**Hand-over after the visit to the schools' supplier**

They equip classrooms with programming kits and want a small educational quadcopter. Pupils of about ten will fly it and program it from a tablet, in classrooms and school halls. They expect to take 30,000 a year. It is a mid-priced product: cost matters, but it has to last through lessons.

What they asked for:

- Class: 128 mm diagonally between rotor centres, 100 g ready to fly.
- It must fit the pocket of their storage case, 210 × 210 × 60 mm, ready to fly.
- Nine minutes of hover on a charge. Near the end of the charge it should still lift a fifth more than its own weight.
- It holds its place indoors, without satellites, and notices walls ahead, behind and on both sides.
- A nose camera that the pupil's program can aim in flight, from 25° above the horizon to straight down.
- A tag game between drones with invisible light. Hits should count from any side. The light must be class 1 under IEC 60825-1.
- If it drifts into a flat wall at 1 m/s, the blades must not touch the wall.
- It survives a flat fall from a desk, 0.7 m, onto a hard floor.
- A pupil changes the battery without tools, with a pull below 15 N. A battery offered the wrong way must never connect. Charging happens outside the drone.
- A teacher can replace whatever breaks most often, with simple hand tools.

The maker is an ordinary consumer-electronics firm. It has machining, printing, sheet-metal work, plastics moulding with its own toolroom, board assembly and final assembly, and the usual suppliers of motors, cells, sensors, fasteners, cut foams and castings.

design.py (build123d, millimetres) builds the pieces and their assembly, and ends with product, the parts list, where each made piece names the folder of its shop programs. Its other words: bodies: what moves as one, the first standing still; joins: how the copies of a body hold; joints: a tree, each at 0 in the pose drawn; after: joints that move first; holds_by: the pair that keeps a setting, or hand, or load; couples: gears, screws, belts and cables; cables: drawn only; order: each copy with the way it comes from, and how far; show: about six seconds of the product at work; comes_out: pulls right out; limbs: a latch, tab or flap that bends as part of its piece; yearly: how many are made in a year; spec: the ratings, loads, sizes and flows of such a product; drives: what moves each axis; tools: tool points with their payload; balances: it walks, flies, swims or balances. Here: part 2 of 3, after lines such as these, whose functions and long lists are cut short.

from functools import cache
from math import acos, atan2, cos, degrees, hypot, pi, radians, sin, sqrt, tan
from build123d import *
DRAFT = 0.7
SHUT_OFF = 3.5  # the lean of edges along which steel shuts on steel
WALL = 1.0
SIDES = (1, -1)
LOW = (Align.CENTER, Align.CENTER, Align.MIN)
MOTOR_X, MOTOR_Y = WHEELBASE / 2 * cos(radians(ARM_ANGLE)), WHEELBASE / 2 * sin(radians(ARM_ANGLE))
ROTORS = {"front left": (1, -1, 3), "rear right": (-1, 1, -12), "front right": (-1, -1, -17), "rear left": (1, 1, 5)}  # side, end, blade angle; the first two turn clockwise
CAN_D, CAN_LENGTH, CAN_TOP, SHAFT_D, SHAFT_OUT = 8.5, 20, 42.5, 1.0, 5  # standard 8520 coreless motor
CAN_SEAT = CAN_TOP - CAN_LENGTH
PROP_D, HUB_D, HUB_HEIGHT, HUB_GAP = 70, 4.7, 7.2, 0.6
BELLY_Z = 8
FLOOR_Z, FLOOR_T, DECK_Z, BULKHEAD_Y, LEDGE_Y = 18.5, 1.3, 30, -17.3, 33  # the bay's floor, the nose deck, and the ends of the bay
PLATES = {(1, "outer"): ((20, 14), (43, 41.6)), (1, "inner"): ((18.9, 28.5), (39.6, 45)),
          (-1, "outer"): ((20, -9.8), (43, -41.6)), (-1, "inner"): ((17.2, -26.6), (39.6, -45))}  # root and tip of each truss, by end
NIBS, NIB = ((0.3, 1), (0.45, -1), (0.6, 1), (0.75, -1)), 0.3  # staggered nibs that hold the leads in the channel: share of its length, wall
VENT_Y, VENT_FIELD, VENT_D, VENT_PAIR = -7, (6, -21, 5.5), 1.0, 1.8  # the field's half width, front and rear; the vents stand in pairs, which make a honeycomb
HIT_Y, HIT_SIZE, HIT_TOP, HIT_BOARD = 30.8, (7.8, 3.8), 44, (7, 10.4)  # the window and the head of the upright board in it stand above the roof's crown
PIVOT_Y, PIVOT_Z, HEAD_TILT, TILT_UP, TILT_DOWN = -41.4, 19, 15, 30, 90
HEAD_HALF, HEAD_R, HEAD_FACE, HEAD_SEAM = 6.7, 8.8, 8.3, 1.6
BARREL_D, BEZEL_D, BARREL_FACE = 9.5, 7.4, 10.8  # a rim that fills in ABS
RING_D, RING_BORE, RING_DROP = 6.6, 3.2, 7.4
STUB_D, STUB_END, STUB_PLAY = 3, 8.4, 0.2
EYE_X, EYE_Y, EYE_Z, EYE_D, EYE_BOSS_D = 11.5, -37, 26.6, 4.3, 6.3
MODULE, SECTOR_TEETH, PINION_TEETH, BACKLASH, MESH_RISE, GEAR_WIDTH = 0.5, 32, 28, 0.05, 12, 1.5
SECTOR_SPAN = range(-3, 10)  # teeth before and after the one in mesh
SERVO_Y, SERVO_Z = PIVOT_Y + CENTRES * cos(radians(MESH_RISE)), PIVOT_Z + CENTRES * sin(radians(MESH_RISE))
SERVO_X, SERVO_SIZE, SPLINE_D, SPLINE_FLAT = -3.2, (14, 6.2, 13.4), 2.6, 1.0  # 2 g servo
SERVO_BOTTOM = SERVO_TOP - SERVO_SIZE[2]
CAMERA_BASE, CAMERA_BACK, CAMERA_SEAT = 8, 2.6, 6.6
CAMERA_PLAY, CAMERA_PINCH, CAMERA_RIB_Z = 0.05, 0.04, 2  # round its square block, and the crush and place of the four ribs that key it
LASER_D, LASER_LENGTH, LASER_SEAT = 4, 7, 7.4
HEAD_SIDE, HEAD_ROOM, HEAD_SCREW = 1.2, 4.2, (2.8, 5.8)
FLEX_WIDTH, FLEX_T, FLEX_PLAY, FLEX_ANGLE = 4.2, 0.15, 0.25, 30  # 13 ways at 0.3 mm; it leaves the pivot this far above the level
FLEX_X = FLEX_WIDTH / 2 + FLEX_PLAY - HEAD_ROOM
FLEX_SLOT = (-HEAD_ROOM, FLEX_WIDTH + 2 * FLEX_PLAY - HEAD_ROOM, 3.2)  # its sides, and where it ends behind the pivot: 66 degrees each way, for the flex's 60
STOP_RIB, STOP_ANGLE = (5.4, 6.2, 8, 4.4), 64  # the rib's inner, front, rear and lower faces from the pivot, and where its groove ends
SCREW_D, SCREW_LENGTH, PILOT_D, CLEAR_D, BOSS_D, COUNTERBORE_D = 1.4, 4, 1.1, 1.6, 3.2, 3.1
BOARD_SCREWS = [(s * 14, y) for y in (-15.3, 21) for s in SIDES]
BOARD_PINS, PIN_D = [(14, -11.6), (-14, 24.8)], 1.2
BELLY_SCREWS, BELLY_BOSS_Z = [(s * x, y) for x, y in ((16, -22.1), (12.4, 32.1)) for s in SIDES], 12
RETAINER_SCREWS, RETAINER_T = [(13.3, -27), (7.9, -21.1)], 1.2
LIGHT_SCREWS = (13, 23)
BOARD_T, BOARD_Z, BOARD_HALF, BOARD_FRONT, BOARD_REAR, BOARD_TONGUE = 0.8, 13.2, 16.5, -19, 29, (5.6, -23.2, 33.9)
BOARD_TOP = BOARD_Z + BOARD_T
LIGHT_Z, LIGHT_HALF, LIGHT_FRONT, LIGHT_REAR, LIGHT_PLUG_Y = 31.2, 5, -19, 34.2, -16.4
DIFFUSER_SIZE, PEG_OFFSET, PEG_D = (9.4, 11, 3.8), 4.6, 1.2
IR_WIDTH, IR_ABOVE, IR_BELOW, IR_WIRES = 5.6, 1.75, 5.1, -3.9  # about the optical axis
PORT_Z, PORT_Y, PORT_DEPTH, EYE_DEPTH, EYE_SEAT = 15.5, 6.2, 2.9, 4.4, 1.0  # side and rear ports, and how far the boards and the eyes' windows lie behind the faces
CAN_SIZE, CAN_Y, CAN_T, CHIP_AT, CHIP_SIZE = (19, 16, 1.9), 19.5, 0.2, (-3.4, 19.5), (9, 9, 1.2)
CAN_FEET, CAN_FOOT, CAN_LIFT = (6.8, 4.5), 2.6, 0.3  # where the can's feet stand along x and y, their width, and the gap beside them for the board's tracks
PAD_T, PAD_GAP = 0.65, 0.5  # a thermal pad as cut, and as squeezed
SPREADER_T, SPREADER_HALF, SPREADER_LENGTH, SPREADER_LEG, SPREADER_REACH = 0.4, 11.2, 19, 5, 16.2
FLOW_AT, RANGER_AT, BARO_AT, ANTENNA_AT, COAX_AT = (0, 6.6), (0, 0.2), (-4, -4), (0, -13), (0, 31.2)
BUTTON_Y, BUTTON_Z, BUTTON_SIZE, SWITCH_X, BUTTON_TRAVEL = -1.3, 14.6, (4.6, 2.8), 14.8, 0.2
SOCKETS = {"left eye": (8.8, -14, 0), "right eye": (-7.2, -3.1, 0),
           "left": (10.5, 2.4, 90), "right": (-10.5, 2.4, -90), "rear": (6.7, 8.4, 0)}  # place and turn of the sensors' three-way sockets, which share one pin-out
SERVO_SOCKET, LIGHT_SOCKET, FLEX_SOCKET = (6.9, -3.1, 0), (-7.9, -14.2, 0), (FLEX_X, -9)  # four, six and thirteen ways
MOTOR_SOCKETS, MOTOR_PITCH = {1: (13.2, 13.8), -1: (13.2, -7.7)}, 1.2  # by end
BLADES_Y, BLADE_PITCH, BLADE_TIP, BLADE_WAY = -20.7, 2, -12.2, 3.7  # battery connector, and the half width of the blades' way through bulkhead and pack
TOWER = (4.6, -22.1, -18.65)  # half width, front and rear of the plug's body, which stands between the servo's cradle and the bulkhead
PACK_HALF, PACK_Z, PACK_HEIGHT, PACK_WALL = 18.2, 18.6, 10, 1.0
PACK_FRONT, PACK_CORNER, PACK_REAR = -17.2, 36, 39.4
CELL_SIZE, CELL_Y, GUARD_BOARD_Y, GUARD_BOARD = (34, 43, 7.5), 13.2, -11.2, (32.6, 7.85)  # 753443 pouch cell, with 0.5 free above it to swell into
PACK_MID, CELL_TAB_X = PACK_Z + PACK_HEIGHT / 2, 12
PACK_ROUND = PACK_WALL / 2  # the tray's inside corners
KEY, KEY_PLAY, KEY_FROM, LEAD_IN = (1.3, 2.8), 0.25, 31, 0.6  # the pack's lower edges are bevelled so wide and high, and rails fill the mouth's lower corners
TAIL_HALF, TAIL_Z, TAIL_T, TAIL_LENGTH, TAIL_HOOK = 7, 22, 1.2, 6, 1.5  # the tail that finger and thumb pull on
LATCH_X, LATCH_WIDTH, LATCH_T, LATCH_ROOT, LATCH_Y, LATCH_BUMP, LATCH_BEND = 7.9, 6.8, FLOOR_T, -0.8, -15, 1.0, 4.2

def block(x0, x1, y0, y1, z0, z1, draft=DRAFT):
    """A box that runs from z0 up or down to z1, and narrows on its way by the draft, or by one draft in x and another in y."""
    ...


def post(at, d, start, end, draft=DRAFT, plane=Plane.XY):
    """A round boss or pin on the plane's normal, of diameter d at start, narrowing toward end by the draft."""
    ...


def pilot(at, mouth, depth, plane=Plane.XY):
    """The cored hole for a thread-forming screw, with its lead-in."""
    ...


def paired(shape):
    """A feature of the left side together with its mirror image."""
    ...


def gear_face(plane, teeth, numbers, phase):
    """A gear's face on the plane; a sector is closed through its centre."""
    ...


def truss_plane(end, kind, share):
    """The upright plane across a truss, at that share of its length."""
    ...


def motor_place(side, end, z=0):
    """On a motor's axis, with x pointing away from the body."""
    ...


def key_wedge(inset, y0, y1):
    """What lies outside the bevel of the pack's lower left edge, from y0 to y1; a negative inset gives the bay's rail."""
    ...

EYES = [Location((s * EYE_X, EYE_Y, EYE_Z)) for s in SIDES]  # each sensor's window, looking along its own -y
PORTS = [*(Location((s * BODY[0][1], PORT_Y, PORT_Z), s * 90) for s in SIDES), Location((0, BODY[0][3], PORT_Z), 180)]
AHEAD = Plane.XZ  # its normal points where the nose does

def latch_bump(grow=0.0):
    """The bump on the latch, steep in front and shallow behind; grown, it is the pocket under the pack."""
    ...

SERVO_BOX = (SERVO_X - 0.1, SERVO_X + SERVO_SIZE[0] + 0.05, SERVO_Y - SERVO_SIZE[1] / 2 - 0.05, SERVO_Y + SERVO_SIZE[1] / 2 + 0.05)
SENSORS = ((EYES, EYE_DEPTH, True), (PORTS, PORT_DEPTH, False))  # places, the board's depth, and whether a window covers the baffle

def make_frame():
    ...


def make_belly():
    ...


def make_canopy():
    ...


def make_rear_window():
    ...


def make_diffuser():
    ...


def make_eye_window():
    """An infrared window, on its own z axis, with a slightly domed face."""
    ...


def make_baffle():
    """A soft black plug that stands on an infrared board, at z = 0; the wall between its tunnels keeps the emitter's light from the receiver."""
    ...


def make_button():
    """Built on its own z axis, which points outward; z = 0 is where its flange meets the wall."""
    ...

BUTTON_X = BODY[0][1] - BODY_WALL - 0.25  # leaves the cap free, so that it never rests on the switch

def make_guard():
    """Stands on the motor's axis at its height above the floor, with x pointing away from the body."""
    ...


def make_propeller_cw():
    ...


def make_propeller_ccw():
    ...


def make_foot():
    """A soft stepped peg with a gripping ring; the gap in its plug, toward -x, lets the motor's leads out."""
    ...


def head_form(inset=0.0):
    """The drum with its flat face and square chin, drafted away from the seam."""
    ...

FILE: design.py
def gear_relief(front):
    """The room beside the drum in which the sector's teeth and the pinion run."""
    with BuildPart() as form:
        with BuildSketch(Plane.YZ.offset(-HEAD_HALF - 1)):
            Polygon((front, -12), (12, -12), (12, 12), (HEAD_SEAM, 12), (HEAD_SEAM, 0), (front, 0), align=None)
            Circle(MODULE * (SECTOR_TEETH / 2 - 1.25), mode=Mode.SUBTRACT)
        extrude(amount=GEAR_WIDTH + 1.1)
    return form.part


def stop_groove():
    """The groove in the drum's left rim; its ends meet the frame's rib 4 degrees beyond the tilt's limits."""
    with BuildPart() as form:
        with BuildSketch(Plane.YZ.offset(STOP_RIB[0] - 0.3)):
            Polygon((0, 0), (12 / tan(radians(STOP_ANGLE)), -12), (12, -12), (12, 12), (0, 12), align=None)
            Circle(hypot(STOP_RIB[1], STOP_RIB[3]) - 0.3, mode=Mode.SUBTRACT)
        extrude(amount=3)
    return form.part


def camera_rib(z):
    """A crush rib on the head's left wall that keeps the camera from turning, with a lead-in at its rear end."""
    crest, rear = CAMERA_BASE / 2 - CAMERA_PINCH, 2.3 - CAMERA_SEAT
    with BuildPart() as form:
        with BuildSketch(Plane.XY.offset(z)):
            Polygon((crest, -HEAD_FACE), (HEAD_HALF, -HEAD_FACE), (HEAD_HALF, rear), (crest + 0.5, rear), (crest, rear - 0.8), align=None)
        extrude(amount=WALL / 2, both=True)
    return form.part


@cache
def make_head_front():
    inside, boss, pocket = HEAD_HALF - HEAD_SIDE, BOSS_D / 2, CAMERA_BASE / 2 + CAMERA_PLAY
    with BuildPart() as room:
        add(AHEAD * block(-inside, inside, -7.5, 7.5, -HEAD_SEAM, 9, 1))
        add(head_form(WALL) + block(-10, 10, -0.2, 3, -10, 10, 0), mode=Mode.INTERSECT)
        add(AHEAD * block(-pocket, pocket, -pocket, pocket, CAMERA_SEAT, CAMERA_BACK, -DRAFT))  # clears the brow for the camera's upper edge
        add([rib for s in SIDES for rib in paired(camera_rib(s * CAMERA_RIB_Z))], mode=Mode.SUBTRACT)
        add([post((0, 0), BARREL_D, CAMERA_SEAT, 12, 0, AHEAD), post((0, -RING_DROP), LASER_D + 2, 1.2, 12, -DRAFT, AHEAD),
             AHEAD * block(HEAD_SCREW[0] - boss, HEAD_SCREW[0] + boss, HEAD_SCREW[1] - boss, 10, -HEAD_SEAM, 12, -DRAFT), AHEAD * block(-10, -4.2, -10, -5.2, -HEAD_SEAM, 12, -DRAFT)], mode=Mode.SUBTRACT)
    with BuildPart() as ring:
        add(post((0, -RING_DROP), RING_D + 0.2, -HEAD_SEAM, BARREL_FACE + 0.2, DRAFT, AHEAD))
        fillet(ring.faces().sort_by(Axis.Y)[0].edges(), 0.5)
    with BuildPart() as barrel:
        add(post((0, 0), BARREL_D + 0.2, 4, BARREL_FACE, DRAFT, AHEAD))
        fillet(barrel.faces().sort_by(Axis.Y)[0].edges(), 0.45)
    with BuildPart() as head:
        add([head_form(), ring.part, barrel.part])
        add(block(-10, 10, HEAD_SEAM, 10, -12, 12, 0), mode=Mode.SUBTRACT)
        with BuildSketch(Plane.XY):
            Polygon((HEAD_HALF - 0.5, 0), (STUB_END, 0), (STUB_END, STUB_D / 2 - 0.3), (STUB_END - 0.3, STUB_D / 2), (HEAD_HALF - 0.5, STUB_D / 2), align=None)
        add(paired(revolve(axis=Axis.X, mode=Mode.PRIVATE)))
        add(room.part, mode=Mode.SUBTRACT)
        add(gear_relief(-2), mode=Mode.SUBTRACT)
        add([post((0, 0), BEZEL_D + 0.04, CAMERA_SEAT - 1, 12, -0.6, AHEAD), post((0, -RING_DROP), LASER_D + 0.1, LASER_SEAT, -2, -0.5, AHEAD), post((0, -RING_DROP), RING_BORE - 0.1, LASER_SEAT - 1, 12, -DRAFT, AHEAD)], mode=Mode.SUBTRACT)
        add(pilot(HEAD_SCREW, -HEAD_SEAM, 3.6, AHEAD), mode=Mode.SUBTRACT)
    return head.part


@cache
def make_head_back():
    at, (left, right, ends) = HEAD_SCREW, FLEX_SLOT
    with BuildPart() as room:
        add(head_form(WALL))
        add(paired(block(HEAD_ROOM, 10, -12, 12, -12, 12, 0)), mode=Mode.SUBTRACT)
        add(post(at, COUNTERBORE_D + 1.7, -HEAD_SEAM, -12, -DRAFT, AHEAD), mode=Mode.SUBTRACT)
    with BuildPart() as back:
        add(head_form())
        add(post((0, -RING_DROP), RING_D + 0.2, -HEAD_SEAM, -HEAD_SEAM - 1.2, 8, AHEAD))
        add([gear_relief(-2), stop_groove()], mode=Mode.SUBTRACT)
        extrude(gear_face(Plane.YZ.offset(0.12 - HEAD_HALF), SECTOR_TEETH, [-n for n in SECTOR_SPAN][::-1], MESH_RISE + HEAD_TILT), amount=GEAR_WIDTH - 0.02, dir=(1, 0, 0))
        add(block(-10, 10, -12, HEAD_SEAM, -12, 12, 0), mode=Mode.SUBTRACT)
        add(room.part, mode=Mode.SUBTRACT)
        add([post(at, COUNTERBORE_D, -HEAD_SEAM - WALL, -12, -DRAFT, AHEAD), post(at, CLEAR_D, 0, -12, 0, AHEAD)], mode=Mode.SUBTRACT)
        # The slot in which the flex lies flat, its width along the pivot, the post that presses the camera to its seat, and the key
        add(block(left, right, ends, 12, -12, 12, 0), mode=Mode.SUBTRACT)
        add(post((2.1, 0), 1.8, CAMERA_BACK, 0.5 - HEAD_R, -DRAFT, AHEAD))
        add(block(HEAD_SIDE + 0.1 - HEAD_HALF, HEAD_SIDE + WALL + 0.1 - HEAD_HALF, -0.4, HEAD_SEAM, -4, 4, 0))
    return back.part


def spline_face(plane, grow=0.0):
    """The servo's flatted output shaft."""
    with BuildSketch(plane) as face:
        Circle(SPLINE_D / 2 + grow)
        with Locations((SPLINE_FLAT + grow, 0)):
            Rectangle(2, 4, align=(Align.MIN, Align.CENTER), mode=Mode.SUBTRACT)
    return face.sketch


PINION_X, PINION_LENGTH = -HEAD_HALF, 3.2


@cache
def make_pinion():
    with BuildPart() as pinion:
        extrude(gear_face(Plane.XY, PINION_TEETH, range(PINION_TEETH), MESH_RISE + 180 / PINION_TEETH), amount=GEAR_WIDTH - 0.1, dir=(0, 0, 1))
        add(post((0, 0), 4.6, 0, PINION_LENGTH))
        extrude(spline_face(Plane.XY.offset(WALL), -0.02), amount=PINION_LENGTH, mode=Mode.SUBTRACT)
        add(post((0, 0), CLEAR_D, 0, WALL, 0), mode=Mode.SUBTRACT)
        add(post((0, 0), SPLINE_D + 0.5, PINION_LENGTH, PINION_LENGTH - 0.6, 45), mode=Mode.SUBTRACT)
    return pinion.part


@cache
def make_retainer():
    half = SERVO_SIZE[1] / 2 - 0.3
    with BuildPart() as retainer:
        with BuildSketch(Plane.XY.offset(SERVO_BOTTOM)):
            Polygon((SERVO_X - 1.3, SERVO_Y - half), (RETAINER_SCREWS[0][0], SERVO_Y - half), RETAINER_SCREWS[0], RETAINER_SCREWS[1], (4.5, SERVO_Y + half), (SERVO_X - 1.3, SERVO_Y + half), align=None)
            with Locations(RETAINER_SCREWS):
                Circle(2)
                Circle(CLEAR_D / 2, mode=Mode.SUBTRACT)
        extrude(amount=-RETAINER_T)
        add(block(SERVO_X - 1.3, SERVO_X - 0.05, SERVO_Y - half, SERVO_Y + half, SERVO_BOTTOM, SERVO_BOTTOM + 2.2))
    return retainer.part


# ---------------------------------------------------------------- battery pack
def pack_plan(z, inset):
    half, corner = PACK_HALF - inset, PACK_CORNER - inset
    with BuildSketch(Plane.XY.offset(z)) as outline:
        with BuildLine():
            Polyline((-half, corner), (-half, PACK_FRONT + inset), (half, PACK_FRONT + inset), (half, corner))
            ThreePointArc((half, corner), (0, PACK_REAR - inset), (-half, corner))
        make_face()
        fillet(outline.vertices(), PACK_ROUND + PACK_WALL - inset)
    return outline.sketch


PACK_LID_Z = PACK_Z + PACK_HEIGHT - PACK_WALL


def pack_form(inset, bottom, top):
    """The pack's case with its two keying bevels, or the room that lies inset within it."""
    with BuildPart() as form:
        loft([pack_plan(z, inset + (PACK_LID_Z - z) * tan(radians(DRAFT))) for z in (bottom, top)], ruled=True)
        add(paired(key_wedge(inset, PACK_FRONT - 1, PACK_REAR + 1)), mode=Mode.SUBTRACT)
    return form.part


def plug_notch():
    """Narrower than the socket, which therefore bears on the wall when the pack is pulled."""
    return block(-BLADE_WAY, BLADE_WAY, PACK_FRONT - 1, PACK_FRONT + 2, PACK_MID - 2, PACK_LID_Z + 1, (-SHUT_OFF, -DRAFT))


def nose_lead_in(z, way):
    """The chamfer on the lower (-1) or upper (1) front edge."""
    with BuildPart() as form:
        with BuildSketch(Plane.YZ):
            Polygon((PACK_FRONT - 1, z - way * (LEAD_IN + 1)), (PACK_FRONT + LEAD_IN + 1, z + way), (PACK_FRONT - 1, z + way), align=None)
        extrude(amount=PACK_HALF + 1, both=True)
    return form.part


def pack_tail():
    """A flat tail with a bar across its end, which stands out above and below."""
    root, end = PACK_REAR - 0.95, PACK_REAR + TAIL_LENGTH
    with BuildPart() as form:
        with BuildSketch(Plane.XY.offset(TAIL_Z)):
            with Locations((0, (root + end) / 2)):
                RectangleRounded(2 * TAIL_HALF, end - root, 0.5)
        extrude(amount=TAIL_T / 2, both=True)
        add([block(0.6 - TAIL_HALF, TAIL_HALF - 0.6, end - 1.4, end - 0.1, TAIL_Z, TAIL_Z + s * (TAIL_T / 2 + TAIL_HOOK), 2) for s in SIDES])
        add(block(0.6 - TAIL_HALF, TAIL_HALF - 0.6, root, PACK_REAR + 0.15, TAIL_Z, PACK_LID_Z))
    return form.part


@cache
def make_battery_tray():
    floor, behind, top = PACK_Z + PACK_WALL, GUARD_BOARD_Y + BOARD_T, PACK_LID_Z - 2
    shield = (behind + 1.05, CELL_Y - CELL_SIZE[1] / 2 - 0.05)
    with BuildPart() as room:
        add(pack_form(PACK_WALL, floor, PACK_LID_Z))
        fillet(room.edges().filter_by_position(Axis.Z, floor - 0.1, floor + 0.1), PACK_ROUND)
        # Two ribs at each end locate the protection board
        add([rib for y in (GUARD_BOARD_Y - 1.25, behind + 0.05) for rib in paired(block(15.2, PACK_HALF, y, y + 1.2, floor - 0.1, top))], mode=Mode.SUBTRACT)
        # Two more back it right behind the socket and take the plugging force; their wall keeps the socket's pins from the cell
        add([block(-6, 6, *shield, floor - 0.1, top, 0.5), *paired(block(3.85, 4.95, behind, shield[1] - 0.3, floor - 0.1, top, 0.5))], mode=Mode.SUBTRACT)
        # Walls and roof of the latch's pocket
        add(latch_bump(PACK_WALL + 0.1) & block(0, 20, PACK_FRONT, GUARD_BOARD_Y - 1.5, PACK_Z, top, 0), mode=Mode.SUBTRACT)
    with BuildPart() as tray:
        add([pack_form(0, PACK_Z, PACK_LID_Z), pack_tail()])
        add([room.part, plug_notch(), latch_bump(0.1), nose_lead_in(PACK_Z, -1)], mode=Mode.SUBTRACT)
    return tray.part


@cache
def make_battery_lid():
    with BuildPart() as lid:
        extrude(pack_plan(PACK_LID_Z, 0), amount=PACK_WALL)
        # Tongues that locate it for welding, one of which closes the connector's notch
        half = BLADE_WAY + (PACK_LID_Z - PACK_MID + 2) * tan(radians(SHUT_OFF)) - 0.1
        add(block(-half, half, PACK_FRONT, PACK_FRONT + PACK_WALL, PACK_LID_Z, PACK_MID + 2, (SHUT_OFF, DRAFT)))
        add(block(-7, 7, 36.6, 37.6, PACK_LID_Z, PACK_LID_Z - 1.5))
        add(paired(block(PACK_HALF - PACK_WALL - 1.1, PACK_HALF - PACK_WALL - 0.1, -15.2, -12.8, PACK_LID_Z, PACK_LID_Z - 1.5)))
        add(nose_lead_in(PACK_Z + PACK_HEIGHT, 1), mode=Mode.SUBTRACT)
    return lid.part


# ---------------------------------------------------------------- boards, each with its underside on z = 0
MAIN_OUTLINE = [(s * x, y) for s in SIDES for x, y in ((BOARD_TONGUE[0], BOARD_TONGUE[1]), (BOARD_TONGUE[0], BOARD_FRONT), (BOARD_HALF, BOARD_FRONT), (BOARD_HALF, BOARD_REAR),
                                                      (BOARD_TONGUE[0], BOARD_REAR), (BOARD_TONGUE[0], BOARD_TONGUE[2]))[::s]]
MAIN_HOLES = [(*at, CLEAR_D) for at in BOARD_SCREWS] + [(*at, PIN_D + 0.1) for at in BOARD_PINS]
LIGHT_OUTLINE = [(LIGHT_HALF, LIGHT_FRONT), (LIGHT_HALF, LIGHT_REAR), (-LIGHT_HALF, LIGHT_REAR), (-LIGHT_HALF, LIGHT_FRONT)]
LIGHT_HOLES = [(0, y, CLEAR_D) for y in LIGHT_SCREWS] + [(0, VENT_Y + s * PEG_OFFSET, PEG_D) for s in SIDES]
IR_OUTLINE = [(s * x, y) for s in SIDES for x, y in ((IR_WIDTH / 2, -IR_BELOW), (IR_WIDTH / 2, IR_ABOVE))[::s]]
GUARD_OUTLINE = [(s * GUARD_BOARD[0] / 2, t * GUARD_BOARD[1] / 2) for s in SIDES for t in (-1, 1)[::s]]
HIT_OUTLINE = [(s * HIT_BOARD[0] / 2, y) for s in SIDES for y in (0, HIT_BOARD[1])[::s]]
BOARD_CORNER = 1.2


def bare_board(outline, holes=(), corner=BOARD_CORNER):
    with BuildPart() as board:
        with BuildSketch() as face:
            Polygon(*outline, align=None)
            fillet(face.vertices(), corner)
            for x, y, d in holes:
                with Locations((x, y)):
                    Circle(d / 2, mode=Mode.SUBTRACT)
        extrude(amount=BOARD_T)
    return board.part


@cache
def make_main_board():
    return bare_board(MAIN_OUTLINE, MAIN_HOLES)


@cache
def make_light_board():
    return bare_board(LIGHT_OUTLINE, LIGHT_HOLES)


@cache
def make_infrared_board():
    return bare_board(IR_OUTLINE)


@cache
def make_protection_board():
    return bare_board(GUARD_OUTLINE)


@cache
def make_hit_board():
    return bare_board(HIT_OUTLINE)


def bent_strip(plane, points, t, width):
    """Sheet of thickness t along a middle line whose bends have an inside radius of t."""
    with BuildPart() as strip:
        with BuildSketch(plane):
            with BuildLine():
                FilletPolyline(*points, radius=1.5 * t)
            trace(line_width=t)
        extrude(amount=width / 2, both=True)
    return strip.part


CAN_RELIEF = 0.9


@cache
def make_shield_can():
    """Its lid lies on z = 0, its four walls stand up, and each ends in two feet that are soldered."""
    x, y, height = CAN_SIZE[0] / 2 - CAN_T / 2, CAN_SIZE[1] / 2 - CAN_T / 2, CAN_SIZE[2]
    with BuildPart() as can:
        for plane, half, across in ((Plane.XZ, x, CAN_SIZE[1]), (Plane.YZ, y, CAN_SIZE[0])):
            add(bent_strip(plane, [(-half, height), (-half, CAN_T / 2), (half, CAN_T / 2), (half, height)], CAN_T, across - 2 * CAN_RELIEF))
        with BuildSketch(Plane.XY.offset(height)):
            Rectangle(CAN_SIZE[0] + 1, CAN_SIZE[1] + 1)
            with GridLocations(2 * CAN_FEET[0], 2 * y, 2, 2):
                Rectangle(CAN_FOOT, 2 * CAN_T, mode=Mode.SUBTRACT)
            with GridLocations(2 * x, 2 * CAN_FEET[1], 2, 2):
                Rectangle(2 * CAN_T, CAN_FOOT, mode=Mode.SUBTRACT)
        extrude(amount=-CAN_LIFT, mode=Mode.SUBTRACT)
    return can.part


SPREADER_Z = BOARD_Z - CAN_SIZE[2] - PAD_GAP - SPREADER_T
SPREADER_LEG_Y, SPREADER_PLATE, SPREADER_CORNER = BOARD_SCREWS[-1][1] - CAN_Y, 20, 1.5


@cache
def make_heat_spreader():
    """A plate on z = 0 with two cranked legs that go under the board's rear screws."""
    t, wall, foot = SPREADER_T, SPREADER_HALF - SPREADER_T / 2, BOARD_Z - SPREADER_Z - SPREADER_T / 2
    line = [(s * x, z) for s in (-1, 1) for x, z in ((wall, t / 2), (wall, foot), (SPREADER_REACH, foot))[::s]]
    with BuildPart() as spreader:
        with BuildSketch():
            RectangleRounded(SPREADER_PLATE, SPREADER_LENGTH, SPREADER_CORNER)
        extrude(amount=t)
        add(bent_strip(Plane.XZ.offset(-SPREADER_LEG_Y), line, t, SPREADER_LEG))
        add([post((x, SPREADER_LEG_Y), CLEAR_D, 0, 5, 0) for x, _ in BOARD_SCREWS[2:]], mode=Mode.SUBTRACT)
    return spreader.part


PAD_SIZE, FOAM_SIZE, PAD_CORNER = 8.5, (5, 3), 0.8


def soft_square(size, thickness):
    with BuildPart() as pad:
        with BuildSketch():
            RectangleRounded(size, size, PAD_CORNER)
        extrude(amount=thickness)
    return pad.part


@cache
def make_thermal_pad():
    return soft_square(PAD_SIZE, PAD_T)


@cache
def make_barometer_foam():
    return soft_square(*FOAM_SIZE)


# ---------------------------------------------------------------- bought parts
@cache
def make_screw():
    """Thread-forming pan head screw 1.4 x 4."""
    with BuildPart() as screw:
        with BuildSketch(Plane.XZ):
            Polygon((0, -SCREW_LENGTH), (0.15, -SCREW_LENGTH), (SCREW_D / 2, 1.1 - SCREW_LENGTH), (SCREW_D / 2, 0), (1.33, 0), (1.33, 0.65), (0.95, 1.15), (0, 1.15), align=None)
        revolve(axis=Axis.Z)
        add([block(-a, a, -b, b, 1.2, 0.5, 8) for a, b in ((0.8, 0.2), (0.2, 0.8))], mode=Mode.SUBTRACT)
    return screw.part


@cache
def make_motor_can():
    """The steel can with its upper bush, the magnet on its stem, and the brush cap; z = 0 is the top face."""
    r, bottom = CAN_D / 2, -CAN_LENGTH
    with BuildPart() as can:
        with BuildSketch(Plane.XZ):
            Polygon((0.52, 0), (r - 0.35, 0), (r, -0.35), (r, bottom + 0.2), (r - 0.2, bottom), (0, bottom), (0, bottom + 0.8), (1.1, bottom + 0.8), (1.1, bottom + 2.4), (r - 0.4, bottom + 2.4),
                    (r - 0.4, -0.6), (1.3, -0.6), (1.3, -2), (3.15, -2), (3.15, -15.4), (0.52, -15.4), align=None)
        revolve(axis=Axis.Z)
    return can.part


@cache
def make_motor_rotor():
    """The shaft with its commutator and hollow winding."""
    with BuildPart() as rotor:
        with BuildSketch(Plane.XZ):
            Polygon((0, SHAFT_OUT), (0, -19.1), (0.9, -19.1), (0.9, -17.2), (3.7, -17.2), (3.7, -2.4), (3.3, -2.4), (3.3, -15.5), (SHAFT_D / 2, -15.5), (SHAFT_D / 2, SHAFT_OUT - 0.1), (0.4, SHAFT_OUT), align=None)
        revolve(axis=Axis.Z)
    return rotor.part


@cache
def make_servo_case():
    """On its output axis, z; z = 0 is the face that the shaft leaves, toward -z."""
    length, thick, wide = SERVO_SIZE
    with BuildPart() as case:
        with BuildSketch():
            with Locations((0, (thick - wide) / 2)):
                RectangleRounded(thick, wide, 0.6)
        extrude(amount=length)
        add([post((0, 0), SPLINE_D + 0.06, 0, 1, 0), post((0, 0), 4.1, 1, 2.1, 0)], mode=Mode.SUBTRACT)
    return case.part


@cache
def make_servo_output():
    with BuildPart() as output:
        extrude(spline_face(Plane.XY), amount=PINION_X + WALL - SERVO_X)
        add([post((0, 0), SPLINE_D, 0, 1.05, 0), post((0, 0), 4, 1.05, 2.05, 0)])
        add(pilot((0, 0), PINION_X + WALL - SERVO_X, 3.7), mode=Mode.SUBTRACT)
    return output.part


@cache
def make_camera():
    """The nose camera in the head's coordinates: sensor block, barrel, and the lens in its funnel."""
    face = BARREL_FACE - 0.1
    with BuildPart() as camera:
        with BuildSketch(AHEAD.offset(CAMERA_BACK)):
            RectangleRounded(CAMERA_BASE, CAMERA_BASE, 0.6)
        extrude(amount=CAMERA_SEAT - CAMERA_BACK)
        with BuildSketch():
            with BuildLine():
                Polyline((0, 0.5 - face), (0, -CAMERA_SEAT), (BEZEL_D / 2, -CAMERA_SEAT), (BEZEL_D / 2, -face), (2.5, -face), (2.3, 0.4 - face), (1.3, 0.9 - face))
                TangentArc((0, 0.5 - face), (1.3, 0.9 - face), tangent=(1, 0))
            make_face()
        revolve(axis=Axis.Y)
    return camera.part


@cache
def make_laser():
    with BuildPart() as laser:
        add(post((0, -RING_DROP), LASER_D, LASER_SEAT - LASER_LENGTH, LASER_SEAT, 0, AHEAD))
        add(post((0, -RING_DROP), 1.6, LASER_SEAT - 0.6, LASER_SEAT, 0, AHEAD), mode=Mode.SUBTRACT)
    return laser.part


@cache
def make_cell():
    with BuildPart() as cell:
        Box(*CELL_SIZE)
        fillet(cell.edges().filter_by(Axis.Y), 2.5)
    return cell.part


@cache
def make_flow_camera():
    with BuildPart() as camera:
        Box(6.5, 6.5, 2.2, align=LOW)
        add(post((0, 0), 5, 2.2, 4.1, 0))
        add(post((0, 0), 2.6, 4.1, 3.6, 45), mode=Mode.SUBTRACT)
    return camera.part


@cache
def plain_box(length, width, height):
    with BuildPart() as part:
        Box(length, width, height, align=LOW)
    return part.part


@cache
def wire_socket(ways):
    """A side-entry socket of 0.8 mm pitch, with a keyway in its roof; the mouth is toward -y."""
    half = 0.4 * (ways - 1) + 1.5
    with BuildPart() as socket:
        Box(2 * half, 2.8, 1.75, align=LOW)
        add([block(0.5 - half, half - 0.5, -2, 0.8, 0.3, 1.4, 0), block(-0.4, 0.4, -2, 0.2, 1, 2, 0)], mode=Mode.SUBTRACT)
    return socket.part


@cache
def wire_plug(ways):
    half = 0.4 * (ways - 1) + 1.015
    with BuildPart() as plug:
        add([block(-half, half, -1.4, 0.8, 0.3, 1.4, 0), block(-0.35, 0.35, -1.4, 0.1, 1.4, 1.7, 0), block(-half - 0.3, half + 0.3, -2.3, -1.4, 0.2, 1.7, 0)])
    return plug.part


@cache
def make_motor_socket():
    """Molex Pico-EZmate, two ways: the plug is pressed in from above, and its leads leave toward -y, which keys it."""
    with BuildPart() as socket:
        Box(4.2, 4.5, 1.4, align=LOW)
        add([block(-1.6, 1.6, -1.7, 1.8, 0.25, 2, 0), block(-1.15, 1.15, -3, 0, 0.25, 2, 0)], mode=Mode.SUBTRACT)
    return socket.part


@cache
def make_motor_plug():
    with BuildPart() as plug:
        add([block(-1.615, 1.615, -1.7, 1.8, 0.25, 1.55, 0), block(-1.1, 1.1, -2.25, 0, 0.25, 1.55, 0)])
    return plug.part

@cache
def make_antenna_socket():
    """U.FL receptacle."""
    with BuildPart() as socket:
        Box(2.6, 2.6, 0.35, align=LOW)
        Cylinder(1, 1.25, align=LOW)
    return socket.part


@cache
def make_antenna_plug():
    """U.FL plug; its lead leaves toward -y."""
    with BuildPart() as plug:
        add([post((0, 0), 2.8, 0.45, 2.3, 0), block(-0.6, 0.6, -3, 0, 1.3, 2.3, 0)])
        add(post((0, 0), 1.97, 0, 1.25, 0), mode=Mode.SUBTRACT)
    return plug.part


def blade_boxes(grow, y0, y1):
    return [block(x - 0.25 - grow, x + 0.25 + grow, y0, y1, PACK_MID - 1.5 - grow, PACK_MID + 1.5 + grow, 0) for x in ((k - 1.5) * BLADE_PITCH for k in range(4))]


@cache
def make_blade_plug():
    """The four-way battery connector that stands on the main board."""
    with BuildPart() as plug:
        add(block(-TOWER[0], *TOWER, BOARD_TOP, PACK_MID + 2.8, 0))
        chamfer(plug.edges().group_by(Axis.Z)[-1], 0.4)
        add(blade_boxes(0, BLADES_Y, BLADE_TIP))
    return plug.part


@cache
def make_blade_socket():
    with BuildPart() as socket:
        add(block(-4.5, 4.5, PACK_FRONT + PACK_WALL + 0.1, GUARD_BOARD_Y, PACK_MID - 2.4, PACK_MID + 2.4, 0))
        add(blade_boxes(-0.02, PACK_FRONT, BLADE_TIP + 0.4), mode=Mode.SUBTRACT)
    return socket.part


@cache
def make_switch_case():
    """A side-push tactile switch, 3.5 x 2.9 x 1.35, pushed along -x."""
    with BuildPart() as case:
        Box(2.9, 3.5, 1.35, align=LOW)
        add([block(0, 2, -0.88, 0.88, 0.22, 1.13, 0), block(0, 0.75, -1.25, 1.25, 0.22, 1.13, 0)], mode=Mode.SUBTRACT)
    return case.part


@cache
def make_switch_plunger():
    with BuildPart() as plunger:
        add([block(BUTTON_TRAVEL, 2.1, -0.85, 0.85, 0.25, 1.1, 0), block(BUTTON_TRAVEL, 0.75, -1.2, 1.2, 0.25, 1.1, 0)])
    return plunger.part


# ---------------------------------------------------------------- assembly
HEAD = Location((0, PIVOT_Y, PIVOT_Z), (-HEAD_TILT, 0, 0))
FACING = Location(AHEAD)  # turns a piece's z to look along -y
ALONG_X = Location(Plane.YZ)
LIGHT_PLUG = Location((0, LIGHT_PLUG_Y, LIGHT_Z + BOARD_T))
MOTOR_PLUGS = [(side * MOTOR_SOCKETS[end][0], MOTOR_SOCKETS[end][1]) for side, end, _ in ROTORS.values()]
COAX_PLUG = (*COAX_AT, -90)


def under_board(x, y, turn=0):
    return Location((x, y, BOARD_Z), turn) * Location((0, 0, 0), (0, 180, 0))


def upward(at, z):
    """A screw driven from below."""
    return Location((*at, z), (180, 0, 0))


def rotor_place(side, end, angle, z):
    return Location((side * MOTOR_X, end * MOTOR_Y, z), angle)


def foot_place(side, end):
    """The foot's gap lies toward the cable channel."""
    x, y = PLATES[end, "outer"][1]
    return rotor_place(side, end, degrees(atan2(end * MOTOR_Y - y - end * 1.3, side * (MOTOR_X - x - 1.1))), 0)


def lead(d, colour, *points):
    """A cable through points on the frame, or on the body that a point names first."""
    bodies = [p[0] if isinstance(p[0], str) else "frame" for p in points]
    spots = [Vector(*tuple(p)[-3:]) for p in points]
    steps = [(b - a).normalized() for a, b in zip(spots, spots[1:])]
    ways = [(a + b).normalized() for a, b in zip(steps[:1] + steps, steps + steps[-1:])]
    return {"d": d, "finish": f"{colour} rubber", "through": [[body, [round(v, 2) for v in spot], [round(v, 2) for v in way]] for body, spot, way in zip(bodies, spots, ways)]}


def spot(place, x, y, z):
    return tuple((place * Location((x, y, z))).position)


def into(socket):
    """The last points of a cable that ends in the plug of this socket."""
    return spot(under_board(*socket), 0, -3.4, 1.1), spot(under_board(*socket), 0, -2.3, 0.9)


def motor_leads(side, end, colours):
    """From the brush cap down the socket, between the nibs of the channel under the strut, and round a loop to the plug."""
    def along(share, z, across=0.0):
        point = truss_plane(end, "outer", share).from_local_coords((across, z))
        return side * point.X, point.Y, z
    (plug_x, plug_y), x, y, leads = MOTOR_SOCKETS[end], side * MOTOR_X, end * MOTOR_Y, []
    for k, (colour, z) in enumerate(zip(colours, (13.5, 14.25))):
        pin_x, loop_y, down = side * plug_x + MOTOR_PITCH * (0.5 - k), plug_y - 4.6, (x + side * (1.2 - 1.2 * k), y - end * 0.6)
        leads.append(lead(0.7, colour, (*down, CAN_SEAT), (*down, z + 3.4), along(1.06, z + 0.1), along(0.9, z), *(along(share, z, -wall * NIB / 2) for share, wall in NIBS[::-1]), along(0.04, z),
                          (side * 18.6, plug_y - 0.9, 12.4 + 0.7 * k), (side * 17.2, loop_y + 1.2, 10.7 + 0.7 * k), (side * 15.4, loop_y - 0.4, 10.4 + 0.7 * k), (pin_x, loop_y + 0.6, 11.6), (pin_x, plug_y - 2.25, BOARD_Z - 0.9)))
    return leads


def sensor_lead(place, depth, socket, *way):
    back = depth + BOARD_T
    return lead(0.4, "grey", spot(place, 0, back, IR_WIRES), *way, *into(SOCKETS[socket]))


def side_loop(side):
    """The spare length that makes a side sensor's lead 34 mm long; it lies in the belly."""
    return [(side * x, y, z) for x, y, z in ((15.4, 6.2, 11.2), (12.4, 6.2, 10.4), (8, 5.2, 10), (6, 2, 10), (8, -0.8, 10), (12.4, -1.6, 10.2), (15.6, -0.6, 11), (15.8, 1.6, 11.8))]


def light_lead(colour, shift):
    """Plus, minus or the signal wires of the light board. They stay in front of the bulkhead, clear of the battery, and their service loop hangs in the nose."""
    way = [spot(LIGHT_PLUG, 0, -2.3, 0.9), (0, -20, 32.9), (-2.4, -21.6, 32.8), (-7, -21.2, 32.4), (-10, -20.3, 31), (-10.4, -20.1, 28.4), (-10.8, -21.6, 25.6), (-13, -26, 23.6), (-13.6, -28, 20),
           (-12, -25, 18.4), (-9.6, -23.4, 20.4), (-8.8, -26.6, 20), (-8.6, -27.4, 15), (-8.2, -23.6, 12.4), *into(LIGHT_SOCKET)]
    return lead(0.4, colour, *((x + shift, y, z) for x, y, z in way))


def camera_flex(across):
    """A line of the flex, which bends only about x: from the camera through the pivot, free for the tilt's 60 degrees each way,
    then stuck flat to the servo's front, under the retainer, 2 mm below the battery plug's pins, and straight into its connector."""
    x, face, under = FLEX_X + across, SERVO_Y - SERVO_SIZE[1] / 2 - FLEX_T, SERVO_BOTTOM - RETAINER_T - 0.5
    free = [(PIVOT_Y + r * cos(radians(FLEX_ANGLE)), PIVOT_Z + r * sin(radians(FLEX_ANGLE))) for r in (9.5, 11.3)]
    way = [*free, (face - 0.5, 24.6), (face, 23.4), (face, 18), (face, 12), (face + 0.3, under + 0.4), (face + 1.5, under), (-24, under), (-19, under), (-16, 11.4),
           (FLEX_SOCKET[1] - 4.4, BOARD_Z - 0.6), (FLEX_SOCKET[1] - 1.7, BOARD_Z - 0.5)]
    return lead(FLEX_T, "brown", ("head", *spot(HEAD, x, -CAMERA_BACK, 0)), ("head", *spot(HEAD, x, -0.6, 0)), *((x, y, z) for y, z in way))


if __name__ == "__main__":
    rotors = list(ROTORS.values())
    assembly = Compound(children=[
        Location() * make_frame(),  # Frame-1
        Location() * make_belly(),  # Belly shell-1
        Location() * make_canopy(),  # Canopy-1
        Location() * make_rear_window(),  # Rear window-1
        *[motor_place(side, end) * make_guard() for side, end, _ in rotors],  # Guard
        *[foot_place(side, end) * make_foot() for side, end, _ in rotors],  # Foot
        *[rotor_place(*rotor, CAN_TOP) * make_motor_can() for rotor in rotors[:2]],  # Motor can CW
        *[rotor_place(*rotor, CAN_TOP) * make_motor_rotor() for rotor in rotors[:2]],  # Motor rotor CW
        *[rotor_place(*rotor, CAN_TOP + HUB_GAP) * make_propeller_cw() for rotor in rotors[:2]],  # Propeller CW
        *[rotor_place(*rotor, CAN_TOP) * make_motor_can() for rotor in rotors[2:]],  # Motor can CCW
        *[rotor_place(*rotor, CAN_TOP) * make_motor_rotor() for rotor in rotors[2:]],  # Motor rotor CCW
        *[rotor_place(*rotor, CAN_TOP + HUB_GAP) * make_propeller_ccw() for rotor in rotors[2:]],  # Propeller CCW
        *[eye * Location((0, EYE_SEAT, 0)) * FACING * make_eye_window() for eye in EYES],  # Eye window
        *[place * Location((0, depth, 0)) * FACING * make_baffle() for places, depth, _ in SENSORS for place in places],  # Baffle
        *[eye * Location((0, EYE_DEPTH + BOARD_T, 0)) * FACING * make_infrared_board() for eye in EYES],  # Infrared board
        *[port * Location((0, PORT_DEPTH + BOARD_T, 0)) * FACING * make_infrared_board() for port in PORTS],  # Infrared board
        HEAD * make_head_front(),  # Head front-1
        HEAD * make_head_back(),  # Head back-1
        HEAD * make_camera(),  # Camera-1
        HEAD * make_laser(),  # Laser-1
        HEAD * Location((HEAD_SCREW[0], HEAD_SEAM + WALL, HEAD_SCREW[1]), (-90, 0, 0)) * make_screw(),  # Screw-1
        Location((SERVO_X, SERVO_Y, SERVO_Z)) * ALONG_X * make_servo_case(),  # Servo case-1
        Location((SERVO_X, SERVO_Y, SERVO_Z)) * ALONG_X * make_servo_output(),  # Servo output-1
        Location((PINION_X, SERVO_Y, SERVO_Z)) * ALONG_X * make_pinion(),  # Pinion-1
        Location() * make_retainer(),  # Servo retainer-1
        *[upward(at, SERVO_BOTTOM - RETAINER_T) * make_screw() for at in RETAINER_SCREWS],  # Screw
        Location((0, 0, BOARD_Z)) * make_main_board(),  # Main board-1
        *[upward(at, BOARD_Z - SPREADER_T * (at[1] > 0)) * make_screw() for at in BOARD_SCREWS],  # Screw
        *[upward(at, BELLY_BOSS_Z - WALL) * make_screw() for at in BELLY_SCREWS],  # Screw
        under_board(*CHIP_AT) * plain_box(*CHIP_SIZE),  # Video processor-1
        *[under_board(*CHIP_AT) * Location((0, 0, z)) * make_thermal_pad() for z in (CAN_SIZE[2] - CAN_T - PAD_T, CAN_SIZE[2])],  # Thermal pad
        Location((0, CAN_Y, BOARD_Z - CAN_SIZE[2])) * make_shield_can(),  # Shield can-1
        Location((0, CAN_Y, SPREADER_Z)) * make_heat_spreader(),  # Heat spreader-1
        under_board(*FLOW_AT) * make_flow_camera(),  # Flow camera-1
        *[under_board(*at) * wire_socket(3) for at in SOCKETS.values()],  # Socket 3
        *[under_board(*at) * wire_plug(3) for at in SOCKETS.values()],  # Plug 3
        under_board(*SERVO_SOCKET) * wire_socket(4),  # Socket 4-1
        under_board(*SERVO_SOCKET) * wire_plug(4),  # Plug 4-1
        *[place * wire_socket(6) for place in (under_board(*LIGHT_SOCKET), LIGHT_PLUG)],  # Socket 6
        *[place * wire_plug(6) for place in (under_board(*LIGHT_SOCKET), LIGHT_PLUG)],  # Plug 6
        *[under_board(*at) * make_motor_socket() for at in MOTOR_PLUGS],  # Motor socket
        *[under_board(*at) * make_motor_plug() for at in MOTOR_PLUGS],  # Motor plug
        under_board(*COAX_PLUG) * make_antenna_socket(),  # Antenna socket-1
        under_board(*COAX_PLUG) * make_antenna_plug(),  # Antenna plug-1
        Location() * make_blade_plug(),  # Blade plug-1
        Location((*BARO_AT, FLOOR_Z - FLOOR_T - FOAM_SIZE[1])) * make_barometer_foam(),  # Barometer foam-1
        Location((SWITCH_X, BUTTON_Y, BOARD_TOP)) * make_switch_case(),  # Switch case-1
        Location((SWITCH_X, BUTTON_Y, BOARD_TOP)) * make_switch_plunger(),  # Switch plunger-1
        Location((BUTTON_X, BUTTON_Y, BUTTON_Z)) * ALONG_X * make_button(),  # Button-1
        Location((*ANTENNA_AT, BELLY_Z + WALL)) * plain_box(24, 7, 0.2),  # Antenna-1
        Location((0, 0, LIGHT_Z)) * make_light_board(),  # Light board-1
        Location((0, VENT_Y, LIGHT_Z + BOARD_T)) * make_diffuser(),  # Diffuser-1
        Location((0, HIT_Y + BOARD_T / 2, LIGHT_Z + BOARD_T)) * FACING * make_hit_board(),  # Hit board-1
        *[upward((0, y), LIGHT_Z) * make_screw() for y in LIGHT_SCREWS],  # Screw
        Location((PINION_X, SERVO_Y, SERVO_Z), (0, -90, 0)) * make_screw(),  # Screw-14
        Location() * make_battery_tray(),  # Battery tray-1
        Location() * make_battery_lid(),  # Battery lid-1
        Location((0, CELL_Y, PACK_Z + PACK_WALL + CELL_SIZE[2] / 2)) * make_cell(),  # Cell-1
        Location((0, GUARD_BOARD_Y + BOARD_T, PACK_MID)) * FACING * make_protection_board(),  # Protection board-1
        Location() * make_blade_socket(),  # Blade socket-1
    ])

ORANGE, WHITE, DARK = "#f4561e plastic", "#f3ebe4 plastic", "#1b1715 plastic"
made = lambda folder, material, finish, **more: {"folder": folder, "material": material, "finish": finish, **more}
bought = lambda name, finish, material, grams: {"bought": name, "finish": finish, "material": material, "grams": grams}
MOTOR_CW, MOTOR_CCW = (f"coreless DC motor 8520, 3.7 V 6 W, {way}" for way in ("clockwise", "anticlockwise"))
SERVO, SWITCH = "micro servo 2 g, 3.3 V, 15 mN m", "tactile switch, side push, 3.5 x 2.9"
HANDS = dict(zip(ROTORS, ("CW-1", "CW-2", "CCW-1", "CCW-2")))
ABOVE, BELOW, FORE, AFT = (0, 0, 1), (0, 0, -1), (0, -1, 0), (0, 1, 0)
HEAD_REAR = (0, cos(radians(HEAD_TILT)), -sin(radians(HEAD_TILT)))
copies = lambda name, first, last: [f"{name}-{n}" for n in range(first, last + 1)]
put = lambda what, way=None, travel=0: {"put": what if isinstance(what, list) else [what], **({"from": way, "travel": travel} if way else {})}
UNDER_BOARD = ["Video processor-1", "Flow camera-1", "Socket 4-1", "Socket 6-1", "Antenna socket-1", *copies("Socket 3", 1, 5), *copies("Motor socket", 1, 4)]
spin = lambda turns: {name: 360 * turns * (1 if "CCW" in hand else -1) for name, hand in HANDS.items()}
product = {
    "name": "Hula educational quadcopter",
    "yearly": 30000,
    "pieces": {
        "Frame": made("frame", "PC-ABS", ORANGE),
        "Belly shell": made("belly_shell", "PC-ABS", ORANGE),
        "Canopy": made("canopy", "ABS", WHITE),
        "Rear window": made("rear_window", "PC", DARK),  # passes infrared; its frosted inside throws a shot from any side onto the receivers
        "Guard": made("guard", "PA6", ORANGE),
        "Foot": made("foot", "TPE", WHITE),
        "Propeller CW": made("propeller_cw", "PP", "clear"),  # a clarified grade, which fills thinner blades than PC
        "Propeller CCW": made("propeller_ccw", "PP", "clear"),
        "Eye window": made("eye_window", "PC", DARK),
        "Baffle": made("baffle", "TPE", "black rubber"),
        "Head front": made("head_front", "ABS", ORANGE),
        "Head back": made("head_back", "acetal (POM)", ORANGE),
        "Pinion": made("pinion", "acetal (POM)", "white plastic"),
        "Servo retainer": made("servo_retainer", "ABS", DARK),
        "Button": made("button", "ABS", ORANGE),
        "Diffuser": made("diffuser", "PC", "clear"),
        "Battery tray": made("battery_tray", "PC-ABS V0", "#3a3230 plastic"),
        "Battery lid": made("battery_lid", "PC-ABS V0", "#3a3230 plastic"),
        "Main board": made("main_board", "FR4", "green"),
        "Light board": made("light_board", "FR4", "green"),
        "Infrared board": made("infrared_board", "FR4", "green"),
        "Hit board": made("hit_board", "FR4", "green"),  # stands on the light board, with a 38 kHz receiver at the top of each face
        "Protection board": made("protection_board", "FR4", "green"),
        "Shield can": made("shield_can", "nickel silver", "nickel silver"),
        "Heat spreader": made("heat_spreader", "aluminium 1050-H14", "aluminium"),
        "Thermal pad": made("thermal_pad", "silicone", "grey rubber"),
        "Barometer foam": made("barometer_foam", "foam", "black foam"),
        "Screw": {"bought": "TAPPING 1.4x4"},
        "Motor can CW": bought(MOTOR_CW, "nickel", "steel", 4.2),
        "Motor rotor CW": bought(MOTOR_CW, "copper", "copper", 0.9),
        "Motor can CCW": bought(MOTOR_CCW, "nickel", "steel", 4.2),
        "Motor rotor CCW": bought(MOTOR_CCW, "copper", "copper", 0.9),
        "Servo case": bought(SERVO, "black plastic", "ABS", 1.9),
        "Servo output": bought(SERVO, "white plastic", "acetal", 0.1),
        "Camera": bought("camera module 1080p, MIPI, with 13-way flex, 3.3 V 0.2 W", "black plastic", "PC", 0.8),
        "Laser": bought("laser diode module 4 x 7, 940 nm, class 1, 3.3 V 1 mW", "brass", "brass", 0.4),
        "Flow camera": bought("optical flow camera module, MIPI, 3.3 V 0.05 W", "black plastic", "PC", 0.3),
        "Video processor": bought("video processor chip with memory, BGA 9 x 9, 0.8 W", "black plastic", "epoxy", 0.2),
        "Antenna": bought("foil antenna 2.4 and 5.8 GHz, self-adhesive, with 80 mm coaxial lead", "black plastic", "PET", 0.2),
        "Cell": bought("lithium polymer cell 753443, 3.8 V 1200 mAh 15C", "aluminium", "aluminium", 23),
        "Socket 3": bought("JST SUR socket, 3 ways", "white plastic", "PA6", 0.03),
        "Plug 3": bought("JST SUR plug, 3 ways", "white plastic", "PA6", 0.02),
        "Socket 4": bought("JST SUR socket, 4 ways", "white plastic", "PA6", 0.04),
        "Plug 4": bought("JST SUR plug, 4 ways", "white plastic", "PA6", 0.02),
        "Socket 6": bought("JST SUR socket, 6 ways", "white plastic", "PA6", 0.05),
        "Plug 6": bought("JST SUR plug, 6 ways", "white plastic", "PA6", 0.03),
        "Motor socket": bought("Molex Pico-EZmate socket, 2 ways, 3 A", "black plastic", "PA6", 0.03),
        "Motor plug": bought("Molex Pico-EZmate plug, 2 ways, 3 A", "black plastic", "PA6", 0.02),
        "Antenna socket": bought("U.FL socket", "brass", "brass", 0.02),
        "Antenna plug": bought("U.FL plug", "brass", "brass", 0.05),
        "Blade plug": bought("battery blade connector plug, 4 ways, 15 A", "black plastic", "PA6", 0.8),
        "Blade socket": bought("battery blade connector socket, 4 ways, 15 A", "black plastic", "PA6", 0.5),
        "Switch case": bought(SWITCH, "steel", "steel", 0.03),
        "Switch plunger": bought(SWITCH, "black plastic", "PA6", 0.01),
    },
    "bodies": {
        "frame": ["Frame-1"],
        **{f"{name} rotor": [f"Motor rotor {hand}", f"Propeller {hand}"] for name, hand in HANDS.items()},
        "head": ["Head front-1", "Head back-1", "Camera-1", "Laser-1", "Screw-1"],
        "pinion": ["Pinion-1", "Servo output-1", "Screw-14"],
        "battery": ["Battery tray-1", "Battery lid-1", "Cell-1", "Protection board-1", "Blade socket-1"],
        "button": ["Button-1", "Switch plunger-1"],  # the cap only bears on the plunger
    },
    "joins": [
        *([f"Motor can {hand}", "Frame-1", "press"] for hand in HANDS.values()),
        *([f"Propeller {hand}", f"Motor rotor {hand}", "press"] for hand in HANDS.values()),
        *([guard, "Frame-1", "snap"] for guard in copies("Guard", 1, 4)),
        *([piece, "Frame-1", "press"] for piece in copies("Foot", 1, 4) + copies("Baffle", 1, 5)),
        *([piece, "Frame-1", "glue"] for piece in copies("Eye window", 1, 2) + copies("Infrared board", 1, 5) + ["Barometer foam-1"]),
        ["Canopy-1", "Frame-1", "snap"],
        ["Diffuser-1", "Light board-1", "glue"],
        ["Laser-1", "Head front-1", "glue"],
        *([piece, "Main board-1", "solder"] for piece in ["Shield can-1", "Blade plug-1", "Switch case-1", *UNDER_BOARD]),
        *([plug, plug.replace("Plug", "Socket"), "press"] for plug in [*copies("Plug 3", 1, 5), "Plug 4-1", *copies("Plug 6", 1, 2)]),  # a friction lock, and a dot of glue against shaking
        *([plug, plug.replace("plug", "socket"), "press"] for plug in [*copies("Motor plug", 1, 4), "Antenna plug-1"]),
        ["Socket 6-2", "Light board-1", "solder"],
        ["Hit board-1", "Light board-1", "solder"],
        # Pads, foam, antenna and cell are stuck on with adhesive film
        ["Thermal pad-1", "Shield can-1", "glue"],
        ["Thermal pad-2", "Shield can-1", "glue"],
        ["Antenna-1", "Belly shell-1", "glue"],
        ["Battery lid-1", "Battery tray-1", "weld"],  # ultrasonic; the rim is drawn as it is after welding, without its energy director
        ["Cell-1", "Battery tray-1", "glue"],
        ["Blade socket-1", "Protection board-1", "solder"],
    ],
    "joints": [
        *({"name": name, "type": "hinge", "on": "frame", "moves": f"{name} rotor", "at": [side * MOTOR_X, end * MOTOR_Y, CAN_TOP], "axis": [0, 0, 1]} for name, (side, end, _) in ROTORS.items()),
        # The controller's range; the stop rib lies just beyond both ends
        {"name": "tilt", "type": "hinge", "on": "frame", "moves": "head", "at": [0, PIVOT_Y, PIVOT_Z], "axis": [1, 0, 0], "range": [HEAD_TILT - TILT_UP, HEAD_TILT + TILT_DOWN]},
        {"name": "servo", "type": "hinge", "on": "frame", "moves": "pinion", "at": [SERVO_X, SERVO_Y, SERVO_Z], "axis": [1, 0, 0]},
        # Nobody presses the latch: the pack rides over its ramps, and latch and sprung contacts hold it together
        {"name": "battery", "type": "slide", "on": "frame", "moves": "battery", "at": [0, PACK_FRONT, PACK_MID], "axis": [0, 1, 0], "range": [0, 58], "comes_out": True,
         "after": {"latch": LATCH_BEND}, "holds_by": ["Blade socket-1", "Blade plug-1"]},
        {"name": "button", "type": "slide", "on": "frame", "moves": "button", "at": [BUTTON_X, BUTTON_Y, BUTTON_Z], "axis": [-1, 0, 0], "range": [0, BUTTON_TRAVEL], "holds_by": ["Switch plunger-1", "Switch case-1"]},
    ],
    "limbs": [{"name": "latch", "of": "Frame-1", "box": [[LATCH_X - LATCH_WIDTH / 2 - 0.3, LATCH_Y - 1.5, FLOOR_Z - 1.6], [LATCH_X + LATCH_WIDTH / 2 + 0.3, LATCH_ROOT, FLOOR_Z + 1.2]],
               "at": [LATCH_X, LATCH_ROOT, FLOOR_Z - LATCH_T / 2], "axis": [1, 0, 0], "range": [0, LATCH_BEND]}],
    "couples": [{"follows": "servo", "drive": "tilt", "ratio": -SECTOR_TEETH / PINION_TEETH, "between": ["Pinion-1", "Head back-1"]}],
    "drives": [
        # The speed is that without load. A rotor hovers (27 g) at 16700 rpm on 1.46 mN m, with 1.7 A at 2.8 V and 2.2 W of copper loss;
        # at full throttle it lifts 39 g at 3.7 V (20200 rpm, 2.5 A), and 35 g at 3.4 V
        *({"joint": name, "by": [f"Motor can {hand}", f"Motor rotor {hand}"], "rated": 0.0015, "peak": 0.004, "speed": 39000 * 6} for name, hand in HANDS.items()),
        {"joint": "tilt", "by": ["Servo case-1", "Servo output-1"], "rated": 0.006, "peak": 0.015, "speed": 120},
    ],
    "tools": [{"on": "Camera-1", "at": spot(HEAD, 0, -BARREL_FACE, 0), "payload_kg": 0}],
    "balances": True,
    # Rails: VBAT, 3.8 V, 7.5 A in hover, 11 A at full throttle and 17 A for the instant in which all motors start, from the cell through a 15 A fuse,
    # two pairs of protection transistors that open above 20 A at the earliest, and the blade connector; +3V3, 0.8 A (1.2 A at most), from a buck-boost converter that holds it down to a flat cell;
    # +1V1, 0.7 A, from a step-down converter and +1V8, 0.1 A, from a linear regulator, both for the video processor.
    # Four rotor motors: VBAT, 1.7 A each in hover, 2.5 A at full throttle and 4.8 A stalled; a low-side transistor, a 3 A flyback diode and a shunt with its amplifier each,
    # by which the controller stops all four when one draws over 3.5 A for 0.2 s; a pair of leads in the channel of each outer strut, and a keyed plug.
    # Servo: +3V3, 0.2 A, pulse from the flight controller; three cores in a four-way plug, which no sensor's socket takes. Laser: +3V3, 25 mA, keyed at 38 kHz by a transistor; its leads are soldered to the camera's flex.
    # Nose camera: +3V3, clock, control bus and one MIPI lane to the video processor; 13-way flex. Flow camera: the same, on the main board.
    # Radio: +3V3, SDIO to the video processor, which passes commands to the flight controller; coaxial lead to the antenna, long enough to lay the belly beside the body.
    # Height sensor, barometer and inertial sensor: +3V3, on the main board.
    # Five infrared boards: emitters in two banks, 55 mA pulses; receiver to an analogue input each; three-way leads.
    # Each eye is read while the other one flashes, so that neither sees its own window.
    # Light board: +3V3, three colour lines and the signal that the two 38 kHz hit receivers share; six-way lead.
    # The button starts both converters and the controller holds them on; at the next press it lets go, and pull-downs cut all motors and the laser.
    "cables": [
        *(cable for (side, end, _), colours in zip(ROTORS.values(), [("red", "blue")] * 2 + [("white", "black")] * 2) for cable in motor_leads(side, end, colours)),
        sensor_lead(EYES[0], EYE_DEPTH, "left eye", (EYE_X, -31.35, 21), (EYE_X, -31.5, 13), (10.8, -28.5, 10.2), (10.4, -21, 10.2)),
        sensor_lead(EYES[1], EYE_DEPTH, "right eye", (-EYE_X, -30.6, 21.4), (-EYE_X, -29.6, 14), (-11, -24, 10.6), (-9, -14, 10.4), (-7.4, -9.6, 10.8)),
        sensor_lead(PORTS[0], PORT_DEPTH, "left", *side_loop(1)),
        sensor_lead(PORTS[1], PORT_DEPTH, "right", *side_loop(-1)),
        sensor_lead(PORTS[2], PORT_DEPTH, "rear", (1, 34, 11.6), (5, 33, 11), (9, 30, 11.6), (12.2, 26.6, 10.6), (12.4, 19, 10.2), (11.6, 11, 10.2), (9.6, 6.8, 10.8), (8.2, 3, 10.9), (6.8, 3.2, 11.7)),
        lead(0.5, "brown", (2.5, SERVO_BOX[3], 12.5), (3, -22.4, 11.4), (3.6, -19, 10.4), (4.6, -13, 10.4), (6.8, -9.4, 11), *into(SERVO_SOCKET)),
        *(camera_flex(k * (FLEX_WIDTH - FLEX_T) / 2) for k in (-1, 0, 1)),
        *(lead(0.3, colour, *(("head", *spot(HEAD, *p)) for p in ((x, LASER_LENGTH - LASER_SEAT, 1 - RING_DROP), (x, 0.8, -5.2), (x + 0.6, -0.4, -3.4), (x + 0.8, -CAMERA_BACK, -2.8)))) for x, colour in ((0.9, "red"), (1.5, "black"))),
        *(light_lead(colour, shift) for colour, shift in (("red", -0.5), ("black", 0), ("grey", 0.5))),
        lead(0.8, "black", (-10, ANTENNA_AT[1] + 3, BELLY_Z + WALL + 0.5), (-5.6, -5.4, 9.6), (-10, -2.6, 9.6), (-14.6, 1, 9.8), (-11, 5, 9.5), (-5.6, 7, 9.6), (-7.6, 10, 9.6), (-12.4, 13, 9.8), (-14.4, 19, 10),
             (-13.4, 25.6, 10.2), (-9, 29.6, 11.4), (-5.6, COAX_AT[1], 11.4), spot(under_board(*COAX_PLUG), 0, -3, 1.8)),
        *(lead(0.2, colour, ("battery", x, CELL_Y - CELL_SIZE[1] / 2, PACK_MID), ("battery", x, GUARD_BOARD_Y + BOARD_T, PACK_MID)) for x, colour in ((CELL_TAB_X, "red"), (-CELL_TAB_X, "black"))),
    ],
